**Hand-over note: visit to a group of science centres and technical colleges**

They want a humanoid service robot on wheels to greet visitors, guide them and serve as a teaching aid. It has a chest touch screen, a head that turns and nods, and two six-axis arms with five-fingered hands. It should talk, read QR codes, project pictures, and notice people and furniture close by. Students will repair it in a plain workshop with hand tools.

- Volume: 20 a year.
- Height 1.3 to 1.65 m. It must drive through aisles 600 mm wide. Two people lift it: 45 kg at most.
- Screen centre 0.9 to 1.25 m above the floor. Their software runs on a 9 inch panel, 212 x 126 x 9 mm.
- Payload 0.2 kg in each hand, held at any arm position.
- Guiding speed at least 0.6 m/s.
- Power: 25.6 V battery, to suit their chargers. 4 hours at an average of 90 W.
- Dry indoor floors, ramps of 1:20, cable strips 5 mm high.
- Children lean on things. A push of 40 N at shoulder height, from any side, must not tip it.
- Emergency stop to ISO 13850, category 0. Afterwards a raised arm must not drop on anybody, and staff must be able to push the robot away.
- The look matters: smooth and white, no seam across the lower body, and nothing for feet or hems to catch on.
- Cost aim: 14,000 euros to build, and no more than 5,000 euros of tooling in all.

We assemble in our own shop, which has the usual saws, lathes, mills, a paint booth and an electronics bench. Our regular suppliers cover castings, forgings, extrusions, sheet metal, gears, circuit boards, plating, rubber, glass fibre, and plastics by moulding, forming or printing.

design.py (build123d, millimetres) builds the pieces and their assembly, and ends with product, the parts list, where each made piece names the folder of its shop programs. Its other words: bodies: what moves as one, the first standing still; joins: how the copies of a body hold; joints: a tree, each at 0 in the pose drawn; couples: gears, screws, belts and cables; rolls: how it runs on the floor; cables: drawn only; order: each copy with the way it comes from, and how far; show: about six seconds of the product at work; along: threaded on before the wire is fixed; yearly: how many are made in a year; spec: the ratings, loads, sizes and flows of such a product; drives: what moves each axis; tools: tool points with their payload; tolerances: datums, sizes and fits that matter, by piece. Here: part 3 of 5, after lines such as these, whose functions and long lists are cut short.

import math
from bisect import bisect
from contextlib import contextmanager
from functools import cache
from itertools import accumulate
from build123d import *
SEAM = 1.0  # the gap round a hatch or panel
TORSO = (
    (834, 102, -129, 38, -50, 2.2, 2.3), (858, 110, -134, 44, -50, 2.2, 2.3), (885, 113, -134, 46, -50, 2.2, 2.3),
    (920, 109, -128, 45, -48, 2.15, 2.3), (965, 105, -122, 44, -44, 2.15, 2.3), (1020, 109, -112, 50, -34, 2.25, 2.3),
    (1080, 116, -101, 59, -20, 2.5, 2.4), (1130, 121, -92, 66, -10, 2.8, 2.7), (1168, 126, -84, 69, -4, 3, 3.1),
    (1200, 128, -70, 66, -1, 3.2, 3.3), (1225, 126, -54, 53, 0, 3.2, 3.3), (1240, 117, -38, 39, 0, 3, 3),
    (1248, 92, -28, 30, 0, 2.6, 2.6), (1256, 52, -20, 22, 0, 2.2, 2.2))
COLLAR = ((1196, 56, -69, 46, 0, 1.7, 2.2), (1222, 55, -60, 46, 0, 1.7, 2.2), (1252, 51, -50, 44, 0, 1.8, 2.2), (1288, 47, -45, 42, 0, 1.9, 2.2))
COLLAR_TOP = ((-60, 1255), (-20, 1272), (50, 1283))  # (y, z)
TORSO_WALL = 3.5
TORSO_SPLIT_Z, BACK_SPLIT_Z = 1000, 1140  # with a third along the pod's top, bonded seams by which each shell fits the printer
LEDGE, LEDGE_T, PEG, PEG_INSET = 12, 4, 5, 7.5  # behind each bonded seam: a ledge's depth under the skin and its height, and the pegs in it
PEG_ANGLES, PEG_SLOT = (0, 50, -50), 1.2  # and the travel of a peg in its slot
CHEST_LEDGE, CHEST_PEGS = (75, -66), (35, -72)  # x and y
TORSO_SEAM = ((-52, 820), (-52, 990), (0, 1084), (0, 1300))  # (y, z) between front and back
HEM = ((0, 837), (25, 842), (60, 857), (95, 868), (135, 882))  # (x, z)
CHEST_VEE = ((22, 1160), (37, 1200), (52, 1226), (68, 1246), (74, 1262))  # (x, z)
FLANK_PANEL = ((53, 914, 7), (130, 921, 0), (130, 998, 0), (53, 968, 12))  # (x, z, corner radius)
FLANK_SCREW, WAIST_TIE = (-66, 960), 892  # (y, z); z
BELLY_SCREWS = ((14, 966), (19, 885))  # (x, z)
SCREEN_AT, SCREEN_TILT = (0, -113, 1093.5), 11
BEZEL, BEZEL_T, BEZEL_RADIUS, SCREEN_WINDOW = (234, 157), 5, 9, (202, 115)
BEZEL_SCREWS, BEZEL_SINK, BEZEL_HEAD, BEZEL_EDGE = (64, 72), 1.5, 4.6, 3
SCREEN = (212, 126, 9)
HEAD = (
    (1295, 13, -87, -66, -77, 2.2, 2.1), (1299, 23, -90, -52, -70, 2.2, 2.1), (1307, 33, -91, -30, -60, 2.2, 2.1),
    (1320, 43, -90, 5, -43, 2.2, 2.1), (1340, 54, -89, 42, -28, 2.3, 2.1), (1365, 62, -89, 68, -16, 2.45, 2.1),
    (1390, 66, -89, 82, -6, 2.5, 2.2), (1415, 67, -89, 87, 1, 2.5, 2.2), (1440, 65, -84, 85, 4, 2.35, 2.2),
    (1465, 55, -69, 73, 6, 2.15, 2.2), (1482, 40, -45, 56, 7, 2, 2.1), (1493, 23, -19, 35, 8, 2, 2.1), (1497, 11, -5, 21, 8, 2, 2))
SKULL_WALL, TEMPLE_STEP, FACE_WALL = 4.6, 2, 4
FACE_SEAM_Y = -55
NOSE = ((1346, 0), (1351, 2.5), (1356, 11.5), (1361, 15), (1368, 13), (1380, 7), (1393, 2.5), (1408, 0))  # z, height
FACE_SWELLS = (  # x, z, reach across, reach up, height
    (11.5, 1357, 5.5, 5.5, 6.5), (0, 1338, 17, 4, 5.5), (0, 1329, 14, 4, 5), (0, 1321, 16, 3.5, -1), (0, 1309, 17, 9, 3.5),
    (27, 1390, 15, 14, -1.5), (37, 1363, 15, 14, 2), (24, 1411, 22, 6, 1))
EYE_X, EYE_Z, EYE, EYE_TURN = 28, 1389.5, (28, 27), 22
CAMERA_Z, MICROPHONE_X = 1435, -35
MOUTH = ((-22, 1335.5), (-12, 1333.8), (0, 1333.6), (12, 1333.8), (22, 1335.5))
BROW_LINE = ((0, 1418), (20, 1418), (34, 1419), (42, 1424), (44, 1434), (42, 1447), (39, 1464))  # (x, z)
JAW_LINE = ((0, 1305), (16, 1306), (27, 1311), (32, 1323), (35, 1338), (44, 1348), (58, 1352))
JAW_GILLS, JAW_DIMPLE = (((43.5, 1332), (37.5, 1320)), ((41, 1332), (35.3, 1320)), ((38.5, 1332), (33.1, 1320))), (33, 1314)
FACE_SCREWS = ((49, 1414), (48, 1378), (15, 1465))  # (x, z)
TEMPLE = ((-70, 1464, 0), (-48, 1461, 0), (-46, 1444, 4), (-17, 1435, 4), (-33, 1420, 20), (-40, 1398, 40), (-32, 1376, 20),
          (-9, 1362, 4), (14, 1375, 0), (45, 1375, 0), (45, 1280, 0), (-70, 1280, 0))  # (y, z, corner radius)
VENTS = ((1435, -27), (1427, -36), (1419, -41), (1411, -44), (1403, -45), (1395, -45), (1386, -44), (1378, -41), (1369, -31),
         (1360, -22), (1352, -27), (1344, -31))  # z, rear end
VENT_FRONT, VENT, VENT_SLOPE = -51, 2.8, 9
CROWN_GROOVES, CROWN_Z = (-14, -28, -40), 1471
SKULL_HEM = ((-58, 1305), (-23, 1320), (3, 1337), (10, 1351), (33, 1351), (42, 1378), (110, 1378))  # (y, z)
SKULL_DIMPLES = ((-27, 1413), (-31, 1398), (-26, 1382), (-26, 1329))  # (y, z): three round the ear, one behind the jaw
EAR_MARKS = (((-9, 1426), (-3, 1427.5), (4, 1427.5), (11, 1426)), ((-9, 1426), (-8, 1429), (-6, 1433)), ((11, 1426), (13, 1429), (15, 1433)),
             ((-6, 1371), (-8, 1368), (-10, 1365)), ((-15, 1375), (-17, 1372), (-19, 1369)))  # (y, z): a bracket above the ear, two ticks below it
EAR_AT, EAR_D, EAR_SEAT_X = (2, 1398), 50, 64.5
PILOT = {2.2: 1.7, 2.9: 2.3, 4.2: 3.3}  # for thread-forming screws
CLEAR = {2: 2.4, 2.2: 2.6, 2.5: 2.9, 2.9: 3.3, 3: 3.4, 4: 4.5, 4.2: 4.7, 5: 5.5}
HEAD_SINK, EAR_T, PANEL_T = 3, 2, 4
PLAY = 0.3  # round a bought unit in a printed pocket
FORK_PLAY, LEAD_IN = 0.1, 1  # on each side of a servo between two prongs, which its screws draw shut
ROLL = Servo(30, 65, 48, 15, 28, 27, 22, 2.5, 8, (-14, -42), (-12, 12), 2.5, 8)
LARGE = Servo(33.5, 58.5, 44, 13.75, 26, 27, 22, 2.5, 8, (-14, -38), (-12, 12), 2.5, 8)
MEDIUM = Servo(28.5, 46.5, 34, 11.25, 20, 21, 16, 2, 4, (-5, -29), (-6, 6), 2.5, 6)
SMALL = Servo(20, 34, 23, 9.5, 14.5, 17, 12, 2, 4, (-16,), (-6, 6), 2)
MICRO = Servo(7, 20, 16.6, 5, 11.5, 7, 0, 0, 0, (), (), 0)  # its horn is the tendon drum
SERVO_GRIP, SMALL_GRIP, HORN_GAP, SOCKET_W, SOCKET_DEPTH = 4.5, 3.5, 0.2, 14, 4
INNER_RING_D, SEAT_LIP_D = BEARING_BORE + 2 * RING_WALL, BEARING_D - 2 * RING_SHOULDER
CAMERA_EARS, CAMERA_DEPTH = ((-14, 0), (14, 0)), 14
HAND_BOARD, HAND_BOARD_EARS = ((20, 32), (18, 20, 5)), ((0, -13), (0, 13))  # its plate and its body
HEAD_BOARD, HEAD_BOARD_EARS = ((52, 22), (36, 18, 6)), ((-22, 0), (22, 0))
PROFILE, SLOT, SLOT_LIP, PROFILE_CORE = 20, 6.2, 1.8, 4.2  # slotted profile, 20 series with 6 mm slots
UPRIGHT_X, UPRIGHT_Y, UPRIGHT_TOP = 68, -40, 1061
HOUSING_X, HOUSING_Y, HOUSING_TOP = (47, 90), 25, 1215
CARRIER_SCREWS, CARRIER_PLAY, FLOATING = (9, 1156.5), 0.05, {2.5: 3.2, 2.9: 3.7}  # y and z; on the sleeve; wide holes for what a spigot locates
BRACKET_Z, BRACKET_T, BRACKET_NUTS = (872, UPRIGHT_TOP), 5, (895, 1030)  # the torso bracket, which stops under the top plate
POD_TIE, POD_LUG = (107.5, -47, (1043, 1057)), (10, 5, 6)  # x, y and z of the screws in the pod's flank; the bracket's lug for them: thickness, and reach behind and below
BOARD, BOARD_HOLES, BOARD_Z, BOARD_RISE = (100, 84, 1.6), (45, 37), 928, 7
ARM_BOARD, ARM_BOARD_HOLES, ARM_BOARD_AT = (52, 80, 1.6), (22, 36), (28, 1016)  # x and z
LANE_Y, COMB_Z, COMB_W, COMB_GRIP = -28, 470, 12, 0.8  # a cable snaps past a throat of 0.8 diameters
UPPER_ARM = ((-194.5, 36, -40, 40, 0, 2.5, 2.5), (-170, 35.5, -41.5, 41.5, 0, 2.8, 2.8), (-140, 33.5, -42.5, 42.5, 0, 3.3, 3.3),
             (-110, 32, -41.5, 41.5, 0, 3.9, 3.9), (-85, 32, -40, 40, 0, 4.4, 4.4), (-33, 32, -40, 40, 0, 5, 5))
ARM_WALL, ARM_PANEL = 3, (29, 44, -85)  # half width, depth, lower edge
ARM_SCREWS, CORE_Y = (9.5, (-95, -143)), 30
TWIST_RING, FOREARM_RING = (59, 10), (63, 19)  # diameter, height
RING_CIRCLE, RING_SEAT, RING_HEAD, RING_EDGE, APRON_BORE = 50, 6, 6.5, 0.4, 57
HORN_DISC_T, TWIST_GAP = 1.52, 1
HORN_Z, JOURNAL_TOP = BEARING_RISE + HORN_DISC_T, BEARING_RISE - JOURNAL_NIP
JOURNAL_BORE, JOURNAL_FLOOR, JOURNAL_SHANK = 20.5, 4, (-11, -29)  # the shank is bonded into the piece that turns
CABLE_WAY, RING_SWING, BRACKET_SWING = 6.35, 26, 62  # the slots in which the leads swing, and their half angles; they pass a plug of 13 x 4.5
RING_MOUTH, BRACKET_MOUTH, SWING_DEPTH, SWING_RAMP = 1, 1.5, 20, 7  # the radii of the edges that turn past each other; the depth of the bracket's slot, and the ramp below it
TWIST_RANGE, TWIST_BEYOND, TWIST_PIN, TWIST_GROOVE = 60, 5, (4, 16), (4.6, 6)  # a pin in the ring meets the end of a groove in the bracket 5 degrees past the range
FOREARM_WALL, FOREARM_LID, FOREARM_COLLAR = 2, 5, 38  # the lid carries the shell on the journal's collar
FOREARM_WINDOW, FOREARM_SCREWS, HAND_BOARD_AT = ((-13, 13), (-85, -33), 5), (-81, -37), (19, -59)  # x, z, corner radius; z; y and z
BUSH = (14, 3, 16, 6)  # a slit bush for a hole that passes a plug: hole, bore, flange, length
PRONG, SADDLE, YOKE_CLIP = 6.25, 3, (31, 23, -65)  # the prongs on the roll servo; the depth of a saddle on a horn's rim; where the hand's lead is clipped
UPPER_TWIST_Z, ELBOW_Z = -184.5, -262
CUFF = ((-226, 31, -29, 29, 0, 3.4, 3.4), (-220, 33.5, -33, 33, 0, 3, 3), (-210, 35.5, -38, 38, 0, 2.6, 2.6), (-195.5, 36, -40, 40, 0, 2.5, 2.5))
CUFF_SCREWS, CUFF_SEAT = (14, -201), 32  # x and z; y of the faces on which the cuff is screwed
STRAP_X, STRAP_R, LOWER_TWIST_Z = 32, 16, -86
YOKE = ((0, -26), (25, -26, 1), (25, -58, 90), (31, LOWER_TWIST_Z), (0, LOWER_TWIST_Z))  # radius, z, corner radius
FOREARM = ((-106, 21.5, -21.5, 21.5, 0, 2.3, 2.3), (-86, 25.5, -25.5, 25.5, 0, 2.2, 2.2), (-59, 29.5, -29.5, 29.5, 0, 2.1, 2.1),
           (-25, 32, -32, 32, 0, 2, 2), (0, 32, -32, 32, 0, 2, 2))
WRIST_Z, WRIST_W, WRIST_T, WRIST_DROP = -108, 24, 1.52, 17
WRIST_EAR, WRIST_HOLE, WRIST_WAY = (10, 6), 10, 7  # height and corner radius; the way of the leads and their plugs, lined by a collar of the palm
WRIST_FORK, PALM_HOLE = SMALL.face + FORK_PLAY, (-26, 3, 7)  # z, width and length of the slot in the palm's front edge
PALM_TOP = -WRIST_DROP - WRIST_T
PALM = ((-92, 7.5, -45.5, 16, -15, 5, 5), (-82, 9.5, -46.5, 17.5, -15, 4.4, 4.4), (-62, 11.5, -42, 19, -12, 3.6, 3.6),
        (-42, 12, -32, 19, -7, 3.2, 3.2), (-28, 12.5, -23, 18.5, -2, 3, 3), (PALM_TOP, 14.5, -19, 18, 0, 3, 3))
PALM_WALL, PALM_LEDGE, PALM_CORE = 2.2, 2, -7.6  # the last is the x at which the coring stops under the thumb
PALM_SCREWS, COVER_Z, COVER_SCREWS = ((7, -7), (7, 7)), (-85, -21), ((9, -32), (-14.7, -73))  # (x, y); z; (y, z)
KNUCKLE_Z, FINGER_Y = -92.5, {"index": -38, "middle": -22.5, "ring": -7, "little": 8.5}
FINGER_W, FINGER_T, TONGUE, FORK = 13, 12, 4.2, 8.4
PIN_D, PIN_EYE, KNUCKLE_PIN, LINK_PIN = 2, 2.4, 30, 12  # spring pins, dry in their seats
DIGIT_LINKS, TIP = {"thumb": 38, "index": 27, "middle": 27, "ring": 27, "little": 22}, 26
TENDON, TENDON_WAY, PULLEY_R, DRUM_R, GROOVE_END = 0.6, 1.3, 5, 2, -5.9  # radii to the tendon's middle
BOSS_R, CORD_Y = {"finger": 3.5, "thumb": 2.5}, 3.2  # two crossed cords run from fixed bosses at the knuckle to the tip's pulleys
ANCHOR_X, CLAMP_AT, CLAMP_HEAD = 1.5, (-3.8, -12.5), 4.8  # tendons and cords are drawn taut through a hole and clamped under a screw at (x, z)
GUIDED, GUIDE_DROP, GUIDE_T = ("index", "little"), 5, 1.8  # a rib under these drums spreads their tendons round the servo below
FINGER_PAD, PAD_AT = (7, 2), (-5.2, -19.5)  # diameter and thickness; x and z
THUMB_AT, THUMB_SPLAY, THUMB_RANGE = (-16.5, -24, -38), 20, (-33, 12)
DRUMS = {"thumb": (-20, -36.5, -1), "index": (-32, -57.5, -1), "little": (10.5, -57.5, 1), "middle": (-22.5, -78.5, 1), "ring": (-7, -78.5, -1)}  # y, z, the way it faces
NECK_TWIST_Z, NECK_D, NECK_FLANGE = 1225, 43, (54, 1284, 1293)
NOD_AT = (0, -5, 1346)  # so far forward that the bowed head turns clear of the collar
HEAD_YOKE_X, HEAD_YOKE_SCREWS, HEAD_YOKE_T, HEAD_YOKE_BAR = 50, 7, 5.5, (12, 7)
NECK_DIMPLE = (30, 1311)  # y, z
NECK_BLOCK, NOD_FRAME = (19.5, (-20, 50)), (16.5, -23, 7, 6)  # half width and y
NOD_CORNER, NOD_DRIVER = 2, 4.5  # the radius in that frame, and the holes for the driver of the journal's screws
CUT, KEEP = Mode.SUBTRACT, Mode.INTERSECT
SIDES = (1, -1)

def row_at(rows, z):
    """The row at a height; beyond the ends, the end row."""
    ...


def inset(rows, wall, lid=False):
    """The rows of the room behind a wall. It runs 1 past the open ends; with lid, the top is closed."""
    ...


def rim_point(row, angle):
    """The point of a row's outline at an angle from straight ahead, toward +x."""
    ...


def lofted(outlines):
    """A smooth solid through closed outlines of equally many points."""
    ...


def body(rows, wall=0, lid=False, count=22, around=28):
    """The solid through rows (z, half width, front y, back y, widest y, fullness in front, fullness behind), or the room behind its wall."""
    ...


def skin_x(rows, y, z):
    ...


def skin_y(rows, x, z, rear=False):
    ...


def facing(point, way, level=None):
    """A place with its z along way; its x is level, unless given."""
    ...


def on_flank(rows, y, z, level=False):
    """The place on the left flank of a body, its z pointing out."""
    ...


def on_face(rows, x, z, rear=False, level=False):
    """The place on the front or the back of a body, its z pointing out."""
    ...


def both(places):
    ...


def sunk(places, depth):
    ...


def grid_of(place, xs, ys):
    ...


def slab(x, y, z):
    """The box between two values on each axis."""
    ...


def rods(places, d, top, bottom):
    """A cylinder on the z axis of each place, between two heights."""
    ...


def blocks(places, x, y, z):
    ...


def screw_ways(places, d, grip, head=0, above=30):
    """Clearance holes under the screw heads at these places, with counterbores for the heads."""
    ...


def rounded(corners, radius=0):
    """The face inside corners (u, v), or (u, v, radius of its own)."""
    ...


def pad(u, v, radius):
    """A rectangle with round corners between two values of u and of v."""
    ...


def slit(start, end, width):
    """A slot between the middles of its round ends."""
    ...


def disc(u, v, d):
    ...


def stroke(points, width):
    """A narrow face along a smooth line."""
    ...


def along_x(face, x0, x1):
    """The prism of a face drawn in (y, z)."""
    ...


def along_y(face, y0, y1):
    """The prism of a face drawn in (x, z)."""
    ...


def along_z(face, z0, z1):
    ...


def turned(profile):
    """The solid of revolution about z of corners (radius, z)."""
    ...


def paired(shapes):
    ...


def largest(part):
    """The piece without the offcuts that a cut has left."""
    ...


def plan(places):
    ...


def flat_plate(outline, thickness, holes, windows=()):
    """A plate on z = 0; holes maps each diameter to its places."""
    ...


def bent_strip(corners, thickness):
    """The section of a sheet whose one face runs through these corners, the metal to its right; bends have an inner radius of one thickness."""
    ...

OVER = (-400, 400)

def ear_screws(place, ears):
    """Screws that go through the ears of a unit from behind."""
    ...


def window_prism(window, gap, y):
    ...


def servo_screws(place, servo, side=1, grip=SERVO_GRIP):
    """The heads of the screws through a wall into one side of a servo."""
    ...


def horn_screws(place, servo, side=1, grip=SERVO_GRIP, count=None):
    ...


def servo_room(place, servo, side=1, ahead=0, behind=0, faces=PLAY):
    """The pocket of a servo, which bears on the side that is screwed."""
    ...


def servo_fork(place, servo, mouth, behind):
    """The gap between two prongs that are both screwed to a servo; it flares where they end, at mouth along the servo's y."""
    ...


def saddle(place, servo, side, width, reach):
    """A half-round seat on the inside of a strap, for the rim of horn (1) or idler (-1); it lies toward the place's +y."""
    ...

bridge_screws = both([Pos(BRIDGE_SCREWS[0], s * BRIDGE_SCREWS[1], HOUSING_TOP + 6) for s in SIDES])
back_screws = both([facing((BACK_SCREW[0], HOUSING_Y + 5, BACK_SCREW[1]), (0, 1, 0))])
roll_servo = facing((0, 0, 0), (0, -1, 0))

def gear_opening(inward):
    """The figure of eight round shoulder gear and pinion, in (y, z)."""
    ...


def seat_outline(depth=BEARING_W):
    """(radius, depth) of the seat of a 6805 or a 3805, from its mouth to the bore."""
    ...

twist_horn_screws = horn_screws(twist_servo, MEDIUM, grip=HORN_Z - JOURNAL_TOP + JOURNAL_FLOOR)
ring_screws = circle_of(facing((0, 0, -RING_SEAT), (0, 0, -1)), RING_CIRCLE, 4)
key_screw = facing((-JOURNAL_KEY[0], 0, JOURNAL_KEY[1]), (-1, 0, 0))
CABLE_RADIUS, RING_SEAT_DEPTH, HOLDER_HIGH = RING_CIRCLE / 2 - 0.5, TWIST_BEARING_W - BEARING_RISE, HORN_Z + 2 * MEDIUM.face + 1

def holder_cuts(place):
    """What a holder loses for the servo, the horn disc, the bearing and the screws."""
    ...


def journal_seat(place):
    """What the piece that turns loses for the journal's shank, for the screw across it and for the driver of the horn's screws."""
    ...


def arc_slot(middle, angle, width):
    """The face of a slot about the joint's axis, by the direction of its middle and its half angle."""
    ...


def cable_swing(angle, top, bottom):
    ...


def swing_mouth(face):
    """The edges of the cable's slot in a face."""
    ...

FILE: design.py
def bearing_ring(d, high):
    """Turned, with the seat of a 3805; below the height of the twist ring only an apron goes on."""
    web = TWIST_RING[1]
    with BuildPart() as ring:
        with BuildSketch(Plane.XZ):
            Polygon((SEAT_LIP_D / 2, -high), (d / 2 - RING_EDGE, -high), (d / 2, RING_EDGE - high), (d / 2, -RING_EDGE), (d / 2 - RING_EDGE, 0),
                    *((r, -z) for r, z in seat_outline(RING_SEAT_DEPTH)), align=None)
        revolve(axis=Axis.Z)
        add(rods([Location()], APRON_BORE, -web, -2 * web) + screw_ways(ring_screws, FLOATING[2.9], RING_SEAT, RING_HEAD), mode=CUT)
    return ring.part


@cache
def make_twist_ring():
    """In the arms, its pin is the joint's end stop; in the neck, the pin's hole stays empty."""
    with BuildPart() as ring:
        add(bearing_ring(*TWIST_RING))
        add(cable_swing(RING_SWING, 1, -TWIST_RING[1] - 1), mode=CUT)
        fillet(swing_mouth(ring.faces().sort_by(Axis.Z)[0]), RING_MOUTH)
        with Locations((CABLE_RADIUS, 0)):
            Hole(TWIST_PIN[0] / 2)
    return ring.part


@cache
def make_forearm_ring():
    return bearing_ring(*FOREARM_RING)


@cache
def make_horn_disc():
    """Lies between horn and journal and overhangs the bearing's inner ring, so that the bearing and not the servo carries the limb."""
    return flat_plate(disc(0, 0, INNER_RING_D), HORN_DISC_T, {CLEAR[2]: plan(twist_horn_screws), MEDIUM.recess + PLAY: [(0, 0)]})


# ---------------------------------------------------------------- Arm

upper_twist = Pos(0, 0, UPPER_TWIST_Z)
lower_twist = Pos(0, 0, LOWER_TWIST_Z)
forearm_twist = Pos(0, 0, FOREARM_RING[1] + TWIST_GAP)
HALF_TURN = Rot(0, 0, 180)
arm_screws = [facing((s * ARM_SCREWS[0], -CORE_Y - 8, z), (0, -1, 0)) for s in SIDES for z in ARM_SCREWS[1]]
cuff_screws = [turn * facing((s * CUFF_SCREWS[0], -CUFF_SEAT - 3.5, CUFF_SCREWS[1]), (0, -1, 0)) for turn in (Location(), HALF_TURN) for s in SIDES]
elbow_servo = facing((0, 0, 0), (1, 0, 0), (0, -1, 0))
wrist_servo = facing((0, 0, 0), (0, -1, 0), (-1, 0, 0))
roll_screws = servo_screws(roll_servo, ROLL, 1, PRONG) + servo_screws(roll_servo, ROLL, -1, PRONG)
elbow_screws = servo_screws(elbow_servo, LARGE, -1) + servo_screws(elbow_servo, LARGE, 1)[2:]  # four behind, and two in front under the cuff
wrist_screws = [s for face in SIDES for s in horn_screws(wrist_servo, SMALL, face, FORK_PLAY + WRIST_T)]
hand_board = facing((0, *HAND_BOARD_AT), (0, 1, 0))
forearm_cover_spots = [on_face(FOREARM, 0, z, rear=True) for z in FOREARM_SCREWS]
bush_place = facing((0, 0, -21), (0.6, 0.8, 0)) * Pos(0, 0, FOREARM[-1][1] - 2.5)
CORE_ROOF = UPPER_TWIST_Z + HOLDER_HIGH + 3.5


@cache
def make_arm_core_left():
    """Holds the roll servo between two prongs above and the twist servo below."""
    x, y, top = ROLL.width / 2 + PRONG, MEDIUM.width / 2 + SERVO_GRIP, -9
    floor, roof = -ROLL.tail - 10, CORE_ROOF
    with BuildPart() as core:
        add(along_z(pad((-x, x), (-y, y), 3), UPPER_TWIST_Z, top))
        add([along_z(pad((0, 32), (-y, y), 2), UPPER_TWIST_Z, UPPER_TWIST_Z + 35), *rods([upper_twist], TWIST_RING[0], 6, 0),
             *rods([upper_twist * s for s in ring_screws], 7.4, -6, -19)])
        add([slab((-14, 14), (-CORE_Y, CORE_Y), (z - 4.5, z + 4.5)) for z in ARM_SCREWS[1]])
        add([servo_fork(roll_servo, ROLL, top, 6), along_z(pad((3 - x, x - 3), (3 - y, y - 3), 2), roof, floor)], mode=CUT)
        add([along_x(pad((-11, 11), (roof + 6, floor - 6), 8), -30, 30), along_z(disc(0, 0, 16), roof, floor + 6),
             along_z(pad((-8, 18), (-10, 10), 3), roof - 6, roof + 1)], mode=CUT)
        add([*holder_cuts(upper_twist), upper_twist * cable_swing(RING_SWING, HOLDER_HIGH, -1)], mode=CUT)
        add(screw_ways(roll_screws, CLEAR[2.5], PRONG), mode=CUT)
        add(rods(arm_screws + [HALF_TURN * s for s in arm_screws], PILOT[2.9], 0, -18), mode=CUT)
    return core.part


@cache
def make_arm_shell_a():
    """The front of the left upper arm and the back of the right one."""
    half, deep, low = ARM_PANEL
    top, side = UPPER_ARM[-1][0], UPPER_ARM[-1][1]
    room = body(UPPER_ARM, ARM_WALL, True, 10, 40).cut(*rods(arm_screws, 9, 20, -8))
    with BuildPart() as shell:
        add(body(UPPER_ARM, 0, False, 10, 40))
        add(along_z(pad((-half, half), (-deep, 0), 5), low, top) & along_x(rounded([(0, top), (-deep, top), (-deep, low + 4), (4 - deep, low),
                                                                                    (0, low)]), -40, 40))
        add(along_z(pad((-24.5, side - 1), (-28, 28), 6), top - 1, -20))
        add(slab((-50, 50), (-60, -0.2), (-200, 0)), mode=KEEP)
        add(room, mode=CUT)
        add([along_z(pad((-21.8, 28.5), (-25.5, 25.5), 2), top - 6, 0), along_x(pad((-15, 15), (UPPER_TWIST_Z + 5, UPPER_TWIST_Z + 42), 1), 20, 50),
             along_z(pad((20, 34), (-22, 22), 1), UPPER_TWIST_Z - 0.5, UPPER_TWIST_Z + 36) & body(UPPER_ARM, 1.2, True, 10, 40)], mode=CUT)
        add(screw_ways(arm_screws, CLEAR[2.9], 8, 6), mode=CUT)
    return shell.part


@cache
def make_elbow_bracket_left():
    """Hangs on the upper arm's twist journal. Both plates are screwed to the elbow servo, so they take its torque as push and pull and don't bend."""
    top, y, past = CUFF[-1][0], LARGE.width / 2 + SERVO_GRIP, 5
    inner, low, reach = CABLE_RADIUS - CABLE_WAY / 2, top - SWING_DEPTH, BRACKET_SWING + 10
    relief = rounded([(inner, top - 10), (inner, low, 4), (CUFF_SEAT, low - SWING_RAMP), (CUFF_SEAT, top - 10)])  # takes the block's corners away under the slot
    with BuildPart() as bracket:
        add([along_z(disc(0, 0, 2 * CUFF_SEAT), top - 10, top), slab((-18, 18), (-CUFF_SEAT, CUFF_SEAT), (top - 10, top))])
        add(along_z(pad((-21.5, 21.5), (-y, y), 2), ELBOW_Z - past, top - 5))
        add(along_y(pad((-20, 2), (ELBOW_Z + 12, ELBOW_Z + 33), 3), -y - 2, -y + 1))  # cable cover
        add(Rot(0, 0, 180 - reach) * Solid.revolve(Plane.XZ * relief, 2 * reach, Axis.Z), mode=CUT)
        add(cable_swing(BRACKET_SWING, top, top - 10), mode=CUT)
        fillet(swing_mouth(bracket.faces().sort_by(Axis.Z)[-1]), BRACKET_MOUTH)
        add(along_z(arc_slot(0, TWIST_RANGE + TWIST_BEYOND, TWIST_GROOVE[0]), top - TWIST_GROOVE[1], top), mode=CUT)
        add([servo_fork(Pos(0, 0, ELBOW_Z) * elbow_servo, LARGE, past, PLAY), *journal_seat(upper_twist)], mode=CUT)
        add(screw_ways([Pos(0, 0, ELBOW_Z) * s for s in elbow_screws], CLEAR[2.5], SERVO_GRIP) + rods(cuff_screws, PILOT[2.2], 0, -10), mode=CUT)
    return bracket.part


@cache
def make_elbow_cuff():
    room = body(CUFF, 2.5, False, 8, 32).cut(*blocks(cuff_screws, (-4, 4), (-4.5, 9), (-3.5, 10)))
    with BuildPart() as cuff:
        add(body(CUFF, 0, False, 8, 32))
        add(room, mode=CUT)
        add([along_z(pad((-27, 27), (-24.5, 24.5), 7), CUFF[0][0] - 1, CUFF[2][0]), *screw_ways(cuff_screws, CLEAR[2.2], 3.5, 4.8)], mode=CUT)
    return cuff.part

@cache
def make_forearm_yoke_left():
    """About the elbow's axis: two straps on horn and idler, and the seat of the forearm's twist servo."""
    top, end, y, inner = YOKE[0][1], LOWER_TWIST_Z + 5, MEDIUM.width / 2 + SERVO_GRIP, LARGE.face + FORK_PLAY
    (clip_x, clip_y, clip_z), lead, roof = YOKE_CLIP, BUSH[1], LOWER_TWIST_Z + HOLDER_HIGH
    strap = (along_x(rounded([(-STRAP_R, STRAP_R, STRAP_R - 0.5), (STRAP_R, STRAP_R, STRAP_R - 0.5), (STRAP_R, end), (-STRAP_R, end)]), 0, 40)
             & along_y(rounded([(inner, STRAP_R - 2 * LEAD_IN), (inner + 3 * LEAD_IN, STRAP_R + 4 * LEAD_IN), (STRAP_X, 20), (STRAP_X, -48), (24, end),
                                (15, end), (15, top), (inner, top)]), -20, 20))
    with BuildPart() as yoke:
        add(turned(YOKE))
        add(paired([strap, saddle(elbow_servo, LARGE, 1, 2 * STRAP_R, -top)]))
        add(along_z(pad((20, 39), (-y, y), 3), LOWER_TWIST_Z, roof + 2.5))  # covers the servo's body
        add(along_z(pad((-38, -30), (-12, 12), 2), -53, -2))  # cable cover
        add(along_x(pad((y - 1, clip_y + lead), (clip_z - 3.5, clip_z + 3.5), 1), clip_x - 4, clip_x + 4))
        add([*holder_cuts(lower_twist), along_z(disc(0, 0, 42), roof - 1.5, top - 3)], mode=CUT)
        add(along_z(pad((-22, -MEDIUM.nose - 3), (-11, 11), 3), LOWER_TWIST_Z + HORN_Z + 4, roof), mode=CUT)  # cored out
        add(screw_ways(horn_screws(elbow_servo, LARGE, 1, count=4) + horn_screws(elbow_servo, LARGE, -1, count=4), CLEAR[2.5], SERVO_GRIP, 5.2),
            mode=CUT)
        add([along_y(pad((-8, 8), (roof, roof + 7), 2), 10, 30), along_x(disc(clip_y, clip_z, lead), clip_x - 5, clip_x + 5),
             slab((clip_x - 5, clip_x + 5), (clip_y, 40), (clip_z - COMB_GRIP * lead / 2, clip_z + COMB_GRIP * lead / 2))], mode=CUT)  # cable ways
        add(rods([Rot(0, 0, a) * facing((0, -YOKE[3][0], LOWER_TWIST_Z + 8), (0, -1, 0)) for a in (0, 45)], 3, 3, -2.6), mode=CUT)  # dimples
    return yoke.part


def forearm_window(gap):
    return window_prism(FOREARM_WINDOW, gap, (12, 40))


@cache
def make_forearm_left():
    """From the ring seam down to the wrist servo. A window in its back gives the hand's plugs to the fingers."""
    servo = Pos(0, 0, WRIST_Z) * wrist_servo
    lugs = [spot * slab((-4, 4), sorted((-3.5 * s, 10 * s)), (-12.5, 0)) for spot, s in zip(forearm_cover_spots, (-1, 1))]
    end = [slab(OVER, OVER, (-130, WRIST_Z + 15.5)), slab((-17, 40), (-SMALL.height / 2 - 3, 40), (-130, WRIST_Z + 26))]
    room = body(FOREARM, FOREARM_WALL, True, 8).cut(slab(OVER, OVER, (-FOREARM_LID, 0)), *end, *lugs,
                                                    *rods([forearm_twist * key_screw], 10, 20, 0), *rods([bush_place], BUSH[2] + 3, 5, -BUSH[3]))
    with BuildPart() as forearm:
        add(body(FOREARM, 0, False, 8))
        add(room, mode=CUT)
        add(rods([forearm_twist], FOREARM_COLLAR, JOURNAL_SHANK[0], JOURNAL_SHANK[1] - 2.5))
        add([*journal_seat(forearm_twist), servo_room(servo, SMALL, -1, behind=2),
             slab((-WRIST_W / 2 - 1.5, WRIST_W / 2 + 1.5), (-30, 30), (-130, WRIST_Z + 13))], mode=CUT)
        add(screw_ways(servo_screws(servo, SMALL, -1, SMALL_GRIP), CLEAR[2], SMALL_GRIP, 4.4), mode=CUT)
        add(forearm_window(PLAY) - body(FOREARM, FOREARM_WALL + PLAY, True, 8), mode=CUT)
        add([forearm_window(PLAY) & seat for seat in rods(forearm_cover_spots, 12, 1, -PANEL_T)] + rods(forearm_cover_spots, PILOT[2.2], 0, -13), mode=CUT)
        add([*rods([bush_place], BUSH[0], 0, -8), *rods([bush_place], BUSH[2] + PLAY, 5, 0), slab((-14.5, -9), (-5, 5), (WRIST_Z, WRIST_Z + 35))], mode=CUT)  # cable ways
    return forearm.part


@cache
def make_forearm_cover():
    """The hand controller is screwed to its inside and comes out with it."""
    posts = rods([hand_board * Pos(x, y) for x, y in HAND_BOARD_EARS], 6, 15, 0)
    with BuildPart() as cover:
        add(body(FOREARM, 0, False, 8) & forearm_window(0))
        add(body(FOREARM, FOREARM_WALL, True, 8).cut(*posts, *rods(forearm_cover_spots, 7.4, 1, -PANEL_T)), mode=CUT)
        add(screw_ways(sunk(forearm_cover_spots, 2), CLEAR[2.2], 2, 4.6) + rods(ear_screws(hand_board, HAND_BOARD_EARS), PILOT[2.2], 0, -7.5), mode=CUT)
    return cover.part


@cache
def make_wrist_bracket():
    """About the wrist's axis y."""
    r = WRIST_W / 2
    with BuildPart() as bracket:
        add(along_x(bent_strip([(-WRIST_FORK, r), (-WRIST_FORK, -WRIST_DROP), (WRIST_FORK, -WRIST_DROP), (WRIST_FORK, r)], WRIST_T), -r, r))
        add(along_y(rounded([(-r, -30), (r, -30), (r, *WRIST_EAR), (-r, *WRIST_EAR)]), -20, 20), mode=KEEP)
        add(screw_ways(wrist_screws, CLEAR[2], WRIST_T), mode=CUT)
        add(rods([Pos(x, y) for x, y in PALM_SCREWS], CLEAR[2.2], -15, -20) + rods([Location()], WRIST_HOLE, -15, -20), mode=CUT)
    return bracket.part


# ---------------------------------------------------------------- Hand: about the wrist's axis, its back toward +x, the thumb toward -y

palm_screws = [Pos(x, y, -WRIST_DROP) for x, y in PALM_SCREWS]
COVER_X = -MICRO.width / 2 - 0.1
cover_screws = [facing((COVER_X - 3.5, y, z), (-1, 0, 0)) for y, z in COVER_SCREWS]
thumb_place = Pos(*THUMB_AT) * Rot(-THUMB_SPLAY, 0, 0)
knuckles = {"thumb": thumb_place * HALF_TURN, **{digit: Pos(0, y, KNUCKLE_Z) for digit, y in FINGER_Y.items()}}  # each digit closes toward its own -x
clamp_screw = facing((CLAMP_AT[0], 0, CLAMP_AT[1]), (-1, 0, 0))
DRUM_MIDDLE = (MICRO.height / 2 + HORN_GAP + MICRO.face) / 2
finger_servos = {digit: facing((0, y, z), (0, way, 0), (way, 0, 0)) * Pos(0, 0, -DRUM_MIDDLE) for digit, (y, z, way) in DRUMS.items()}
THUMB_WAYS = [(Vector(-4, DRUMS["thumb"][0], DRUMS["thumb"][1] - s * (DRUM_R + 1)), (thumb_place * Pos(7, 0, -s * PULLEY_R)).position)
              for s in SIDES]  # from the drum into the plane of the thumb's pulley


def boss_radius(digit):
    return BOSS_R["thumb" if digit == "thumb" else "finger"]


def palm_rooms():
    """Pockets for the five servos and their drums, and the ways of tendons and leads."""
    rooms = [along_z(disc(0, 0, WRIST_WAY), -26, -15), slab((-6.3, COVER_X + 1), (-14.5, -7), (-66, -23)), slab((-6.3, -1), (-13, 3.5), (-27, -22)),
             slab((-6.3, -3), (-31, 2), (-69.5, -64))]
    for digit, place in finger_servos.items():
        (y, z, _), r = DRUMS[digit], MICRO.horn / 2 + 0.6
        rooms += [place * slab((COVER_X, -COVER_X), (-MICRO.tail - 0.1, MICRO.nose + 0.1), (-MICRO.height / 2 - 0.1, MICRO.height / 2 + 0.1)),
                  place * along_z(pad((-r, r), (-r, r), 1.5), MICRO.height / 2 - 0.3, MICRO.face + 0.5)]
        if digit in FINGER_Y:
            rooms.append(along_x(rounded([(y - 1.2, z), (y + 1.2, z), (FINGER_Y[digit] + 1.2, KNUCKLE_Z + 4),
                                          (FINGER_Y[digit] - 1.2, KNUCKLE_Z + 4)]), -5.6, 5.6))
    return rooms


@cache
def whole_palm():
    with BuildPart() as palm:
        add(body(PALM, 0, False, 10, 40))
        add(along_z(disc(0, 0, WRIST_HOLE - 2 * PLAY), PALM_TOP, -WRIST_DROP + 0.8))
        add(along_y(disc(0, KNUCKLE_Z, FINGER_T), FINGER_Y["index"] - FINGER_W / 2 - 0.5, FINGER_Y["little"] + FINGER_W / 2 + 0.5))
        add(thumb_place * along_y(rounded([(-6, -6, 5.9), (-6, 6, 5.9), (11, 14), (11, -10)]), -FINGER_W / 2 - 0.5, FINGER_W / 2 + 0.5))
        for room in palm_rooms():
            add(room, mode=CUT)
        reach, core = MICRO.height / 2 - PALM_LEDGE, body(PALM, PALM_WALL, False, 10, 40) & slab((PALM_CORE, 20), OVER, OVER)
        for digit in FINGER_Y:  # cored out on both sides of each finger's servo, but for a ledge
            add(finger_servos[digit] * slab((-20, 20), (PALM_LEDGE - MICRO.tail, MICRO.nose - PALM_LEDGE), (-reach, reach)) & core, mode=CUT)
        for y, z, way in (DRUMS[digit] for digit in GUIDED):
            add(along_y(pad((COVER_X, -COVER_X), (z - GUIDE_DROP - GUIDE_T / 2, z - GUIDE_DROP + GUIDE_T / 2), 0.8), y - 1.6 * way, y + 3 * way))
        add([slab((-20, 20), (y - FORK / 2, y + FORK / 2), (-110, KNUCKLE_Z + FINGER_T / 2 + 0.5)) for y in FINGER_Y.values()], mode=CUT)
        add([thumb_place * slab((-12, 6.8), (-FORK / 2, FORK / 2), (-20, 20)), thumb_place * slab((-12, 6.8), (-8, 8), (-30, -6.4))], mode=CUT)
        for digit, place in knuckles.items():  # the bosses of the cords, the holes in which these are tied, and the pin's seat
            r, reach = boss_radius(digit), FINGER_W / 2 + 1.5
            add([place * along_y(disc(0, 0, 2 * r - TENDON), s * (TONGUE / 2 + PLAY), s * (FORK / 2 + 0.1)) for s in SIDES])
            add([place * along_y(disc(0, z, d), -reach, reach) for z, d in ((r + 0.9, TENDON_WAY), (0, PIN_D))], mode=CUT)
        z, width, length = PALM_HOLE
        add(on_face(PALM, 0, z) * along_z(slit((0, (width - length) / 2), (0, (length - width) / 2), width), -1.5, 2), mode=CUT)
        for start, end in THUMB_WAYS:
            add(rods([facing(start, end - start)], 2.6, (end - start).length + 1.5, -1.5), mode=CUT)
    return palm.part


@cache
def make_palm_left():
    with BuildPart() as palm:
        add(whole_palm())
        add(slab((-40, COVER_X), (-60, 40), COVER_Z), mode=CUT)
        add(rods(palm_screws, PILOT[2.2], 0, -10.5) + rods(cover_screws, PILOT[2.2], 0, -10.5), mode=CUT)
    return largest(palm.part)


@cache
def make_palm_cover_left():
    with BuildPart() as cover:
        add(whole_palm())
        add(slab((-40, COVER_X), (-60, 40), (COVER_Z[0] + 0.2, COVER_Z[1] - 0.2)), mode=KEEP)
        add(screw_ways(cover_screws, CLEAR[2.2], 3.5, 4.6), mode=CUT)
    return largest(cover.part)


def tongue(heel, low):
    """The end of a link that turns on the pin. Its square heel stops it just past straight."""
    r = FINGER_T / 2 - 0.3
    return along_y(rounded([(-r, r, r - 0.1), (r, r, 0.5 if heel else r - 0.1), (r, low), (-r, low)]), -TONGUE / 2, TONGUE / 2)


TENDON_HOLE = ((ANCHOR_X, 0, GROOVE_END), (CLAMP_AT[0], 0, CLAMP_AT[1] + 1.8))  # from the pulley to under the screw's head
CORD_HOLES = [((0, s * (CORD_Y - 0.3), GROOVE_END), (CLAMP_AT[0], s * 1.2, CLAMP_AT[1] + 1.5)) for s in SIDES]


def clamp_cuts(holes):
    """The seat of a clamping screw, and the holes that lead to it."""
    ways = [(Vector(start), Vector(end) - Vector(start)) for start, end in holes]
    return [*rods([clamp_screw], CLAMP_HEAD, 5, 0), *rods([clamp_screw], PILOT[2.2], 0, -7.5),
            *(rods([facing(start, way)], TENDON_WAY, way.length + 0.6, -0.6)[0] for start, way in ways)]


@cache
def make_link(length, heel=True):
    """A digit's first link, from its pin down -z to the fork of the next. Both tendons lie on its pulley through the whole stroke."""
    r, half, floor = FINGER_T / 2, FINGER_W / 2, FINGER_T / 2 + 0.3 - length
    groove = slab((-9, 9), (-TENDON_WAY / 2, TENDON_WAY / 2), (GROOVE_END, 9)) - along_y(disc(0, 0, 2 * PULLEY_R - TENDON), -2, 2)
    crossing = rounded([(-2, -r - 1), (2, -r - 1), (2, -11), (4.3, floor), (-4.3, floor), (-2, -11)])  # the way of the cords
    with BuildPart() as link:
        with BuildSketch(Plane.XY.offset(-r - 2)):
            RectangleRounded(FINGER_T, FINGER_W, 3.5)
        extrude(amount=r + 2 - length)
        add(along_y(rounded([(-r - 1, -r - 4), (0, -r - 2), (-r - 1, -r - 1)]), -9, 9), mode=CUT)  # clears the palm in a fist
        add(along_y(disc(0, -length, FINGER_T - 0.6), -half + 0.2, half - 0.2))
        add(tongue(heel, -r - 4))
        add([slab((-9, 9), (-FORK / 2, FORK / 2), (-length - 9, floor)), groove,
             along_y(disc(0, 0, PIN_EYE), -9, 9), along_y(disc(0, -length, PIN_D), -9, 9)], mode=CUT)
        add([along_y(crossing, s * CORD_Y - TENDON_WAY / 2, s * CORD_Y + TENDON_WAY / 2) for s in SIDES], mode=CUT)
        add(clamp_cuts([TENDON_HOLE]), mode=CUT)
    return link.part


def make_finger_link():
    return make_link(DIGIT_LINKS["index"])


def make_little_finger_link():
    return make_link(DIGIT_LINKS["little"])


def make_thumb_link():
    return make_link(DIGIT_LINKS["thumb"], heel=False)


@cache
def make_fingertip():
    """The two outer bones as one link, a little bent."""
    with BuildPart() as tip:
        for z, x, deep, wide in ((-7.8, 0, 11.6, 12.8), (-15, -0.4, 11.2, 12.4), (-21, -1.6, 9.8, 11.2), (-24.5, -2.6, 7, 8.4), (-TIP, -3, 3, 4)):
            with BuildSketch(Plane.XY.offset(z)):
                with Locations((x, 0)):
                    Ellipse(deep / 2, wide / 2)
        loft()
        half = FORK / 2 - PLAY
        add([tongue(True, -8.5), along_y(disc(0, 0, 2 * PULLEY_R - TENDON), -half, half), slab((-3.2, 3.2), (-half, half), (-8.5, GROOVE_END))])
        add([along_y(disc(0, 0, PIN_EYE), -9, 9), along_x(disc(0, PAD_AT[1], FINGER_PAD[0] + PLAY), -9, PAD_AT[0]), *clamp_cuts(CORD_HOLES)], mode=CUT)
    return tip.part


# ---------------------------------------------------------------- Neck and head

neck_twist = facing((0, 0, NECK_TWIST_Z), (0, 0, -1), (0, -1, 0))
nod_servo = facing(NOD_AT, (1, 0, 0), (0, 0, 1))
skull_screws = both([facing((EAR_SEAT_X - 6, EAR_AT[0] + s * HEAD_YOKE_SCREWS, EAR_AT[1]), (1, 0, 0)) for s in SIDES])
ear_place = facing((EAR_SEAT_X, *EAR_AT), (1, 0, 0))
ear_disc_screws = [Rot(0, 0, a) * Pos(16.5, 0, 3.5) for a in (145, 180, 215)]
face_screws = both([facing((x, FACE_SEAM_Y - 3.5, z), (0, -1, 0)) for x, z in FACE_SCREWS])
eye_places = both([facing((EYE_X, -83, EYE_Z), (math.sin(math.radians(EYE_TURN)), -math.cos(math.radians(EYE_TURN)), 0)) * Pos(0, 0, -3.5)])
camera_place = facing((0, skin_y(HEAD, 0, CAMERA_Z) + CAMERA_DEPTH, CAMERA_Z), (0, -1, 0))
microphone_place = on_face(HEAD, MICROPHONE_X, CAMERA_Z) * Pos(0, 0, -5)
head_board = facing((0, EAR_AT[0], EAR_AT[1] + HEAD_YOKE_BAR[1] + 3), (0, 0, -1))
nod_screws = [s for face in SIDES for s in horn_screws(nod_servo, MEDIUM, face, HEAD_YOKE_T)]
EYE_DISPLAY, MICROPHONE = (31, 32, 4), (9.7, 5)


@cache
def make_neck_bridge():
    """Ties the two shoulder housings together and holds the neck's yaw servo."""
    y = MEDIUM.width / 2 + SERVO_GRIP
    with BuildPart() as bridge:
        add(along_z(pad((-82, 82), (-HOUSING_Y, HOUSING_Y), 6), HOUSING_TOP, NECK_TWIST_Z))
        add([neck_twist * along_z(pad((-16, 39), (-y, y), 3), 0, 36), *rods([neck_twist], TWIST_RING[0], 10, 0)])
        add([*holder_cuts(neck_twist), neck_twist * cable_swing(RING_SWING, 11, -1)], mode=CUT)
        add(screw_ways(bridge_screws, CLEAR[4.2], 6, 9), mode=CUT)
    return bridge.part


@cache
def make_neck_column():
    """The nod servo slides sideways into a closed frame, whose roof both walls hold."""
    (d, low, high), (half, (front, back)), (side, nose, roof, floor) = NECK_FLANGE, NECK_BLOCK, NOD_FRAME
    foot, seat, top = NECK_TWIST_Z + TWIST_RING[1] + TWIST_GAP, NOD_AT[2] - MEDIUM.width / 2 - PLAY, NOD_AT[2] + MEDIUM.width / 2
    window = pad((NOD_AT[1] - MEDIUM.nose - NOD_CORNER, NOD_AT[1] + MEDIUM.tail + NOD_CORNER), (seat, top), NOD_CORNER)
    with BuildPart() as column:
        add(turned([(0, foot), (NECK_D / 2 - 4, foot), (NECK_D / 2, foot + 8), (NECK_D / 2, low - 2), (d / 2, low + 1), (d / 2, high, 1.5),
                    (0, high)]))
        add(along_x(rounded([(front, high - 1), (24, high - 1), (back, high + 7, 6), (back, seat), (front, seat)]), -half, half))
        add(along_x(rounded([(nose, seat - floor, 2), (back, seat - floor), (back, top + roof, 4), (nose, top + roof, 4)]), -side, side))
        add([along_x(window, -half, half), *journal_seat(neck_twist), *rods([Location()], JOURNAL_BORE, seat - floor, foot)], mode=CUT)
        add([*rods([Location()], NECK_D - 8, seat - floor, foot + 21), along_x(pad((10, back - floor), (high + 10, seat - floor), 4), 4 - half, half - 4)], mode=CUT)
        add([along_y(pad((-6, 6), (foot + 23, foot + 44), 4), 10, 30), along_y(pad((-8, 8), (high + 16, high + 30), 4), 30, back)], mode=CUT)  # cable ways
        add(rods(both([facing((half, *NECK_DIMPLE), (1, 0, 0))]), 3.2, 1, -1.5), mode=CUT)
        add(rods([Pos(x, y) for x, y in plan(twist_horn_screws)], NOD_DRIVER, top + roof, seat - floor), mode=CUT)
        add(screw_ways(servo_screws(nod_servo, MEDIUM), CLEAR[2.5], SERVO_GRIP, 5.2), mode=CUT)
    return column.part


@cache
def make_head_yoke():
    """Straddles the nod servo, and carries the head controller and the skull behind its ears."""
    (_, y, z), (bar_y, bar_z), (wide, high), r = NOD_AT, EAR_AT, HEAD_YOKE_BAR, 13
    inner, outer = MEDIUM.face + FORK_PLAY, MEDIUM.face + HEAD_YOKE_T
    strap = (along_x(rounded([(y - r, z - r, r - 1), (y + r, z - r, r - 1), (bar_y + wide, bar_z), (bar_y - wide, bar_z)]), inner, outer)
             - along_y(rounded([(inner, z - r), (inner + LEAD_IN, z - r), (inner, z - r + 2 * LEAD_IN)]), -30, 30))
    seat = saddle(facing(NOD_AT, (1, 0, 0)), MEDIUM, 1, 4 * r, r) & along_x(disc(y, z, 2 * r - 1), 0, outer)
    with BuildPart() as yoke:
        add(along_x(pad((bar_y - wide, bar_y + wide), (bar_z - high, bar_z + high), 3), -HEAD_YOKE_X, HEAD_YOKE_X))
        add(paired([strap, seat]) + rods([head_board * Pos(x, y) for x, y in HEAD_BOARD_EARS], 6, 4, 0))
        add(screw_ways(nod_screws, CLEAR[2], HEAD_YOKE_T), mode=CUT)
        add(rods(skull_screws, PILOT[2.9], 0, -18) + rods(ear_screws(head_board, HEAD_BOARD_EARS), PILOT[2.2], 0, -7.5), mode=CUT)
    return yoke.part


def head_body(wall=0):
    return body(HEAD, wall, True, 24, 28)


@cache
def make_skull():
    pads = both([ear_place])
    room = head_body(SKULL_WALL).cut(*rods(pads, 44, 10, -8), *rods(pads, 26, 10, HEAD_YOKE_X - EAR_SEAT_X),
                                     *blocks(face_screws[:2] + face_screws[3:5], (-4, 4), (-4, 4), (-17, 0)),
                                     *blocks([face_screws[2], face_screws[5]], (-4, 4), (-4, 20), (-15, 0)),
                                     *paired([slab((x, 70), (FACE_SEAM_Y - 3, FACE_SEAM_Y + 13), (z - 4, z + 4)) for x, z in FACE_SCREWS[:2]]))
    vents = [along_x(Pos(VENT_FRONT, z + 1) * Rot(0, 0, -VENT_SLOPE) * pad((0, end - VENT_FRONT), (-VENT / 2, VENT / 2), 1), 42, 80)
             for z, end in VENTS]
    with BuildPart() as skull:
        add(head_body() & along_x(rounded([*SKULL_HEM, (110, 1510), (SKULL_HEM[0][0], 1510)]), -90, 90)
            & slab((-90, 90), (FACE_SEAM_Y, 120), (1280, 1510)))
        add(room, mode=CUT)
        add(along_x(rounded(TEMPLE), -90, 90) - head_body(TEMPLE_STEP), mode=CUT)
        add([slab((-60, 60), (y - 2, y + 2), (CROWN_Z, 1510)) - head_body(TEMPLE_STEP) for y in CROWN_GROOVES], mode=CUT)
        add(paired([vent.cut(*rods(face_screws[:2], 6.6, 0, -16)) for vent in vents]), mode=CUT)
        add(rods(pads, EAR_D + 0.6, 10, 0) + screw_ways(skull_screws, CLEAR[2.9], 9, 6), mode=CUT)
        add(rods(both([ear_place * s for s in ear_disc_screws]), PILOT[2.2], 0, -10.5) + rods(face_screws, PILOT[2.9], 0, -14), mode=CUT)
        add(rods(both([on_flank(HEAD, y, z) for y, z in SKULL_DIMPLES[:3]]), 3.2, 3, -2) + rods(both([on_flank(HEAD, *SKULL_DIMPLES[3])]), 3.2, 3, -3.2), mode=CUT)
        for mark in paired([along_x(stroke(line, 1), 40, 80) for line in EAR_MARKS]):
            add(mark - head_body(1), mode=CUT)
    return largest(skull.part)


@cache
def make_ear_disc():
    with BuildPart() as ear:
        add(turned([(0, 0), (EAR_D / 2, 0), (EAR_D / 2, 3, 1), (20.5, 9, 2), (13.5, 9, 1.5), (9, 4, 2), (0, 4)]))
        add(screw_ways(ear_disc_screws, CLEAR[2.2], 3.5, 4.5), mode=CUT)
    return ear.part


def relief(x, z):
    """How far nose, lips, chin, brows and cheeks stand before the plain head."""
    k = min(max(bisect(NOSE, (z,)), 1), len(NOSE) - 1)
    (z0, h0), (z1, h1) = NOSE[k - 1], NOSE[k]
    nose = (h0 + (h1 - h0) * min(max((z - z0) / (z1 - z0), 0), 1)) * math.exp(-(x / 8.5) ** 2)
    swells = sum(high * math.exp(-((abs(x) - u) / across) ** 2 - ((z - v) / up) ** 2) for u, v, across, up, high in FACE_SWELLS)
    return nose + swells * (1 - nose / 20)


@cache
def face_body():
    """The head with its features; the points crowd toward the front."""
    rows = inset(HEAD, 1, True)
    turns = [2 * k / 48 - 1 for k in range(48)]
    heights = [1295.5, 1297, 1300, *(1304 + 3.5 * k for k in range(19)), 1372, 1378, 1385, 1393, 1402, 1412, 1423, 1435, 1447, 1458, 1468, 1476, 1483]
    outlines = []
    for z in heights:
        points = [rim_point(row_at(rows, z), math.pi * (0.32 * t + 0.68 * t ** 3)) for t in turns]
        outlines.append([Vector(p.X, p.Y - relief(p.X, z) * (p.Y < FACE_SEAM_Y), z) for p in points])
    return lofted(outlines)


@cache
def make_face():
    room = head_body(FACE_WALL + 1).cut(slab((-60, 60), (-100, 0), (1280, 1301)),
                                        *blocks(eye_places, (-18, 18), (-18.5, 18.5), (-EYE_DISPLAY[2], 20)),
                                        *rods([camera_place * Pos(x, y) for x, y in CAMERA_EARS], 6.5, 20, 0),
                                        *rods([microphone_place], 13, 5, -MICROPHONE[1]),
                                        *rods(face_screws, 9.5, 25, -4))
    lines = [along_y(stroke([*((-x, z) for x, z in line[:0:-1]), *line], 1), -110, FACE_SEAM_Y - 1.5) for line in (BROW_LINE, JAW_LINE)]
    lines += paired([along_y(stroke(gill, 1.2), -100, FACE_SEAM_Y - 3) for gill in JAW_GILLS])
    with BuildPart() as face:
        add(face_body() & slab((-90, 90), (-120, FACE_SEAM_Y), (1280, 1510)))
        add(room, mode=CUT)
        add([line - head_body(2.4) for line in lines], mode=CUT)
        add(along_y(stroke(MOUTH, 1.1), -110, -75) - head_body(2.2), mode=CUT)
        add(rods(both([on_face(HEAD, *JAW_DIMPLE)]), 3, 3, -2.4), mode=CUT)
        add(blocks(eye_places, (-EYE[0] / 2, EYE[0] / 2), (-EYE[1] / 2, EYE[1] / 2), (-1, 12)), mode=CUT)
        add(blocks(eye_places, (-EYE_DISPLAY[0] / 2 - PLAY, EYE_DISPLAY[0] / 2 + PLAY), (-EYE_DISPLAY[1] / 2 - PLAY, EYE_DISPLAY[1] / 2 + PLAY),
                   (-25, 0)), mode=CUT)
        add([camera_place * turned([(0, 0), (4.3, 0), (4.3, CAMERA_DEPTH - 3.5), (9, CAMERA_DEPTH + 1), (0, CAMERA_DEPTH + 1)]),
             *rods([microphone_place], 6.5, 8, -1), *rods([microphone_place], MICROPHONE[0] + 0.3, 0, -8)], mode=CUT)
        add(rods(ear_screws(camera_place, CAMERA_EARS), PILOT[2.2], 0, -7.5) + screw_ways(face_screws, CLEAR[2.9], 3.5, 6), mode=CUT)
    return largest(face.part)


# ---------------------------------------------------------------- Torso: each half is pegged and bonded from three prints; its seams are then filled, and it is painted as one

screen_place = Pos(*SCREEN_AT) * Rot(90 - SCREEN_TILT, 0, 0)
pod_place = screen_place * Pos(0, 0, -BEZEL_T)
bezel_screws = [screen_place * Pos(s * BEZEL_SCREWS[0], t * BEZEL_SCREWS[1], -BEZEL_SINK) for s in SIDES for t in SIDES]
belly_screws = both([facing((x, skin_y(TORSO, x, z) + HEAD_SINK + 1, z), (0, -1, 0)) for x, z in BELLY_SCREWS])
flank_screw = facing((skin_x(TORSO, *FLANK_SCREW) - HEAD_SINK - 1, *FLANK_SCREW), (1, 0, 0))
torso_ties = both([facing((skin_x(TORSO, TORSO_SEAM[0][0], WAIST_TIE) - 9, TORSO_SEAM[0][0] - 5, WAIST_TIE), (0, -1, 0)),
                   facing((64, -5, 1243), (0, -1, 0))])
pod_ties = both([facing((*POD_TIE[:2], z), (1, 0, 0)) for z in POD_TIE[2]])
BRACKET_Y = UPRIGHT_Y - PROFILE
torso_bracket_screws = [facing((s * UPRIGHT_X, BRACKET_Y - BRACKET_T, z), (0, -1, 0)) for s in SIDES for z in BRACKET_NUTS]
board_place = facing((0, BRACKET_Y + BOARD_RISE, BOARD_Z), (0, 1, 0))
arm_boards = {s: facing((s * ARM_BOARD_AT[0], BRACKET_Y + BOARD_RISE, ARM_BOARD_AT[1]), (0, 1, 0)) for s in SIDES}
board_screws = [screw for place, holes in ((board_place, BOARD_HOLES), *((at, ARM_BOARD_HOLES) for at in arm_boards.values()))
                for screw in grid_of(place * Pos(0, 0, BOARD[2]), *[(-v, v) for v in holes])]


def pod(wall=0):
    """The screen's pod, or its room: it narrows toward the back, into the flanks."""
    x, y = BEZEL[0] / 2 - 0.5 - wall, BEZEL[1] / 2 - 0.5 - wall
    front, back = pad((-x, x), (-y, y), BEZEL_RADIUS - wall), rounded([(13 - x, -y), (x - 13, -y), (x - 3, y), (3 - x, y)], BEZEL_RADIUS - wall)
    return pod_place * Solid.make_loft([Pos(0, 0, -12 if wall else 0) * front.outer_wire(), Pos(0, 0, -80 - wall) * back.outer_wire()], ruled=True)


def torso_body(wall=0):
    return body(TORSO, wall, True, 30, 28)


def torso_side(way, z):
    """All that lies before (-1) or behind (1) the seam, between two heights."""
    line = [(y + way * 0.25, height) for y, height in TORSO_SEAM]
    return along_x(rounded([*line, (way * 200, line[-1][1]), (way * 200, line[0][1])]), -150, 150) & slab((-150, 150), (-200, 200), z)


def flank_prism(gap):
    corners = [(x - gap, z + gap * (1 if z > FLANK_SCREW[1] else -1), r) for x, z, r in FLANK_PANEL]
    return along_y(rounded(corners), -140, -10 + gap)


def torso_wall(region, inside=(), extra=()):
    """The wall of torso and collar within a region; extra pairs an outer body with its room."""
    outer, room = torso_body() & region, torso_body(TORSO_WALL)
    for outside, hollow in extra:
        outer, room = outer + (outside & region), room + hollow
    return outer - (room.cut(*inside) if inside else room)

def collar():
    return body(COLLAR, 0, False, 8), body(COLLAR, 3, False, 8)


def torso_cuts():
    """The openings of the shoulders, and the slant of the collar."""
    return [*paired([along_x(gear_opening(0), HOUSING_X[1] - 4, 140)]),
            along_x(rounded([COLLAR_TOP[0], (*COLLAR_TOP[1], 60), COLLAR_TOP[2], (50, 1300), (-60, 1300)]), -56, 56)]


def below_hem():
    hem = [Vector(x, z, 0) for x, z in (*((-x, z) for x, z in HEM[:0:-1]), *HEM)]
    corners = [hem[-1], Vector(hem[-1].X, 800), Vector(hem[0].X, 800), hem[0]]
    return along_y(Face(Wire([Edge.make_spline(hem), *(Edge.make_line(a, b) for a, b in zip(corners, corners[1:]))])), -150, 80)


def tie_blocks():
    return blocks(torso_ties[::2], (-12, 12), (-6, 6), (-20, 5)) + blocks(torso_ties[1::2], (-6, 6), (-6, 20), (-20, 5))


def above_pod():
    return pod_place * slab(OVER, (BEZEL[1] / 2, 300), (-200, 50))


def narrowed(z, by):
    """The torso's row at a height, so far inside the skin."""
    _, half, front, back, *rest = row_at(TORSO, z)
    return (z, half - by, front + by, back - by, *rest)


def ledge(z):
    """It widens a level seam on both its sides, to a face that can be bonded and clamped."""
    edge = Edge.make_spline([rim_point(narrowed(z, LEDGE), math.tau * k / 28) for k in range(28)], periodic=True)
    return slab(OVER, OVER, (z - LEDGE_T, z + LEDGE_T)) - Solid.extrude(Pos(0, 0, -2 * LEDGE_T) * Face(Wire([edge])), (0, 0, 4 * LEDGE_T))


def chest_ledge():
    half, back = CHEST_LEDGE
    return pod_place * slab(OVER, (BEZEL[1] / 2 - LEDGE_T - 0.5, BEZEL[1] / 2 + LEDGE_T), (-200, 0)) & slab((-half, half), (-200, back), (1100, 1300))


def seam_spots(z, rear=False):
    return [Pos(rim_point(narrowed(z, PEG_INSET), math.radians(angle + 180 * rear))) for angle in PEG_ANGLES]


def chest_spots():
    edge, (x, y) = (pod_place * Pos(0, BEZEL[1] / 2)).position, CHEST_PEGS
    return [Pos(s * x, y, edge.Z - (y - edge.Y) * math.tan(math.radians(SCREEN_TILT))) for s in SIDES]


def pegs(spots):
    """They reach down from the upper shell of a seam into the lower one."""
    return [spot * turned([(0, 2), (PEG / 2, 2), (PEG / 2, 1 - LEDGE_T), (PEG / 2 - 0.8, -LEDGE_T), (0, -LEDGE_T)]) for spot in spots]


def peg_holes(spots):
    """The first is round, and the others are slots that point at it."""
    holes = rods(spots[:1], PEG + PLAY, 2, -LEDGE_T - 2)
    for spot in spots[1:]:
        end = (spot.position - spots[0].position).normalized() * PEG_SLOT / 2
        holes.append(spot * along_z(slit((-end.X, -end.Y), (end.X, end.Y), PEG + PLAY), -LEDGE_T - 2, 2))
    return holes


@cache
def make_chest():
    vee = rounded([*CHEST_VEE, *((-x, z) for x, z in CHEST_VEE[::-1])])
    with BuildPart() as chest:
        add(torso_wall(torso_side(-1, (1100, 1300)) & above_pod(), [*tie_blocks(), chest_ledge()], [collar()]))
        add(pegs(chest_spots()))
        add((along_y(vee, -100, -14) & slab(OVER, OVER, (1100, 1300))) - torso_body(1.2) - collar()[0], mode=CUT)
        add(torso_cuts(), mode=CUT)
        add(screw_ways(torso_ties[1::2], CLEAR[2.9], 5, 6.4, 50), mode=CUT)
    return largest(chest.part)


@cache
def make_screen_pod():
    width, height, depth = SCREEN
    with BuildPart() as shell:
        add(torso_wall(torso_side(-1, (TORSO_SPLIT_Z, 1200)) - above_pod(), [*blocks(pod_ties, (-6, 6), (-7, 7), (-3.5, 12)), ledge(TORSO_SPLIT_Z), chest_ledge()],
                       [(pod(), pod(TORSO_WALL))]))
        add(pegs(seam_spots(TORSO_SPLIT_Z)))
        add(torso_cuts() + peg_holes(chest_spots()), mode=CUT)
        add([pod_place * slab((-width / 2 - PLAY, width / 2 + PLAY), (-height / 2 - PLAY, height / 2 + PLAY), (-depth, 1)),
             pod_place * along_z(pad((8 - width / 2, width / 2 - 8), (8 - height / 2, height / 2 - 8), 6), -14, 0)], mode=CUT)
        add(rods(bezel_screws, PILOT[2.2], 0, -10.5) + screw_ways(pod_ties, CLEAR[2.2], 3.5, 4.6), mode=CUT)
    return largest(shell.part)


@cache
def make_belly():
    with BuildPart() as belly:
        add(torso_wall(torso_side(-1, (820, TORSO_SPLIT_Z)), [*tie_blocks(), *rods(belly_screws, 10, 10, -4), ledge(TORSO_SPLIT_Z)]))
        add([below_hem(), *paired([flank_prism(SEAM / 2)]), *peg_holes(seam_spots(TORSO_SPLIT_Z))], mode=CUT)
        add(screw_ways(belly_screws, CLEAR[2.9], 4, 6.2) + screw_ways(torso_ties[::2], CLEAR[2.9], 5, 6.4, 50), mode=CUT)
    return largest(belly.part)


@cache
def make_upper_back():
    """But for its edge."""
    with BuildPart() as back:
        add(torso_wall(torso_side(1, (BACK_SPLIT_Z, 1300)), [*tie_blocks(), *rods(back_screws, 12, 50, -5), ledge(BACK_SPLIT_Z)], [collar()]))
        add(pegs(seam_spots(BACK_SPLIT_Z, rear=True)))
        add(torso_cuts(), mode=CUT)
        add(rods(torso_ties[1::2], PILOT[2.9], 0, -15) + screw_ways(back_screws, CLEAR[2.9], 5, 6.4, 60), mode=CUT)
    return largest(back.part)


@cache
def make_middle_back():
    """But for its edge."""
    with BuildPart() as back:
        add(torso_wall(torso_side(1, (TORSO_SPLIT_Z, BACK_SPLIT_Z)), [ledge(TORSO_SPLIT_Z), ledge(BACK_SPLIT_Z)]))
        add(pegs(seam_spots(TORSO_SPLIT_Z, rear=True)))
        add([*torso_cuts(), *peg_holes(seam_spots(BACK_SPLIT_Z, rear=True))], mode=CUT)
        add([along_y(pad((-36, 36), (z, z + 3), 1.2), 20, 90) for z in range(1075, 1130, 9)], mode=CUT)  # vents
    return largest(back.part)


@cache
def make_lower_back():
    """But for its edge."""
    with BuildPart() as back:
        add(torso_wall(torso_side(1, (820, TORSO_SPLIT_Z)), [*tie_blocks(), ledge(TORSO_SPLIT_Z)]))
        add([below_hem(), *paired([flank_prism(SEAM / 2)]), *rods(torso_ties[::2], PILOT[2.9], 0, -15), *peg_holes(seam_spots(TORSO_SPLIT_Z, rear=True))], mode=CUT)
    return largest(back.part)
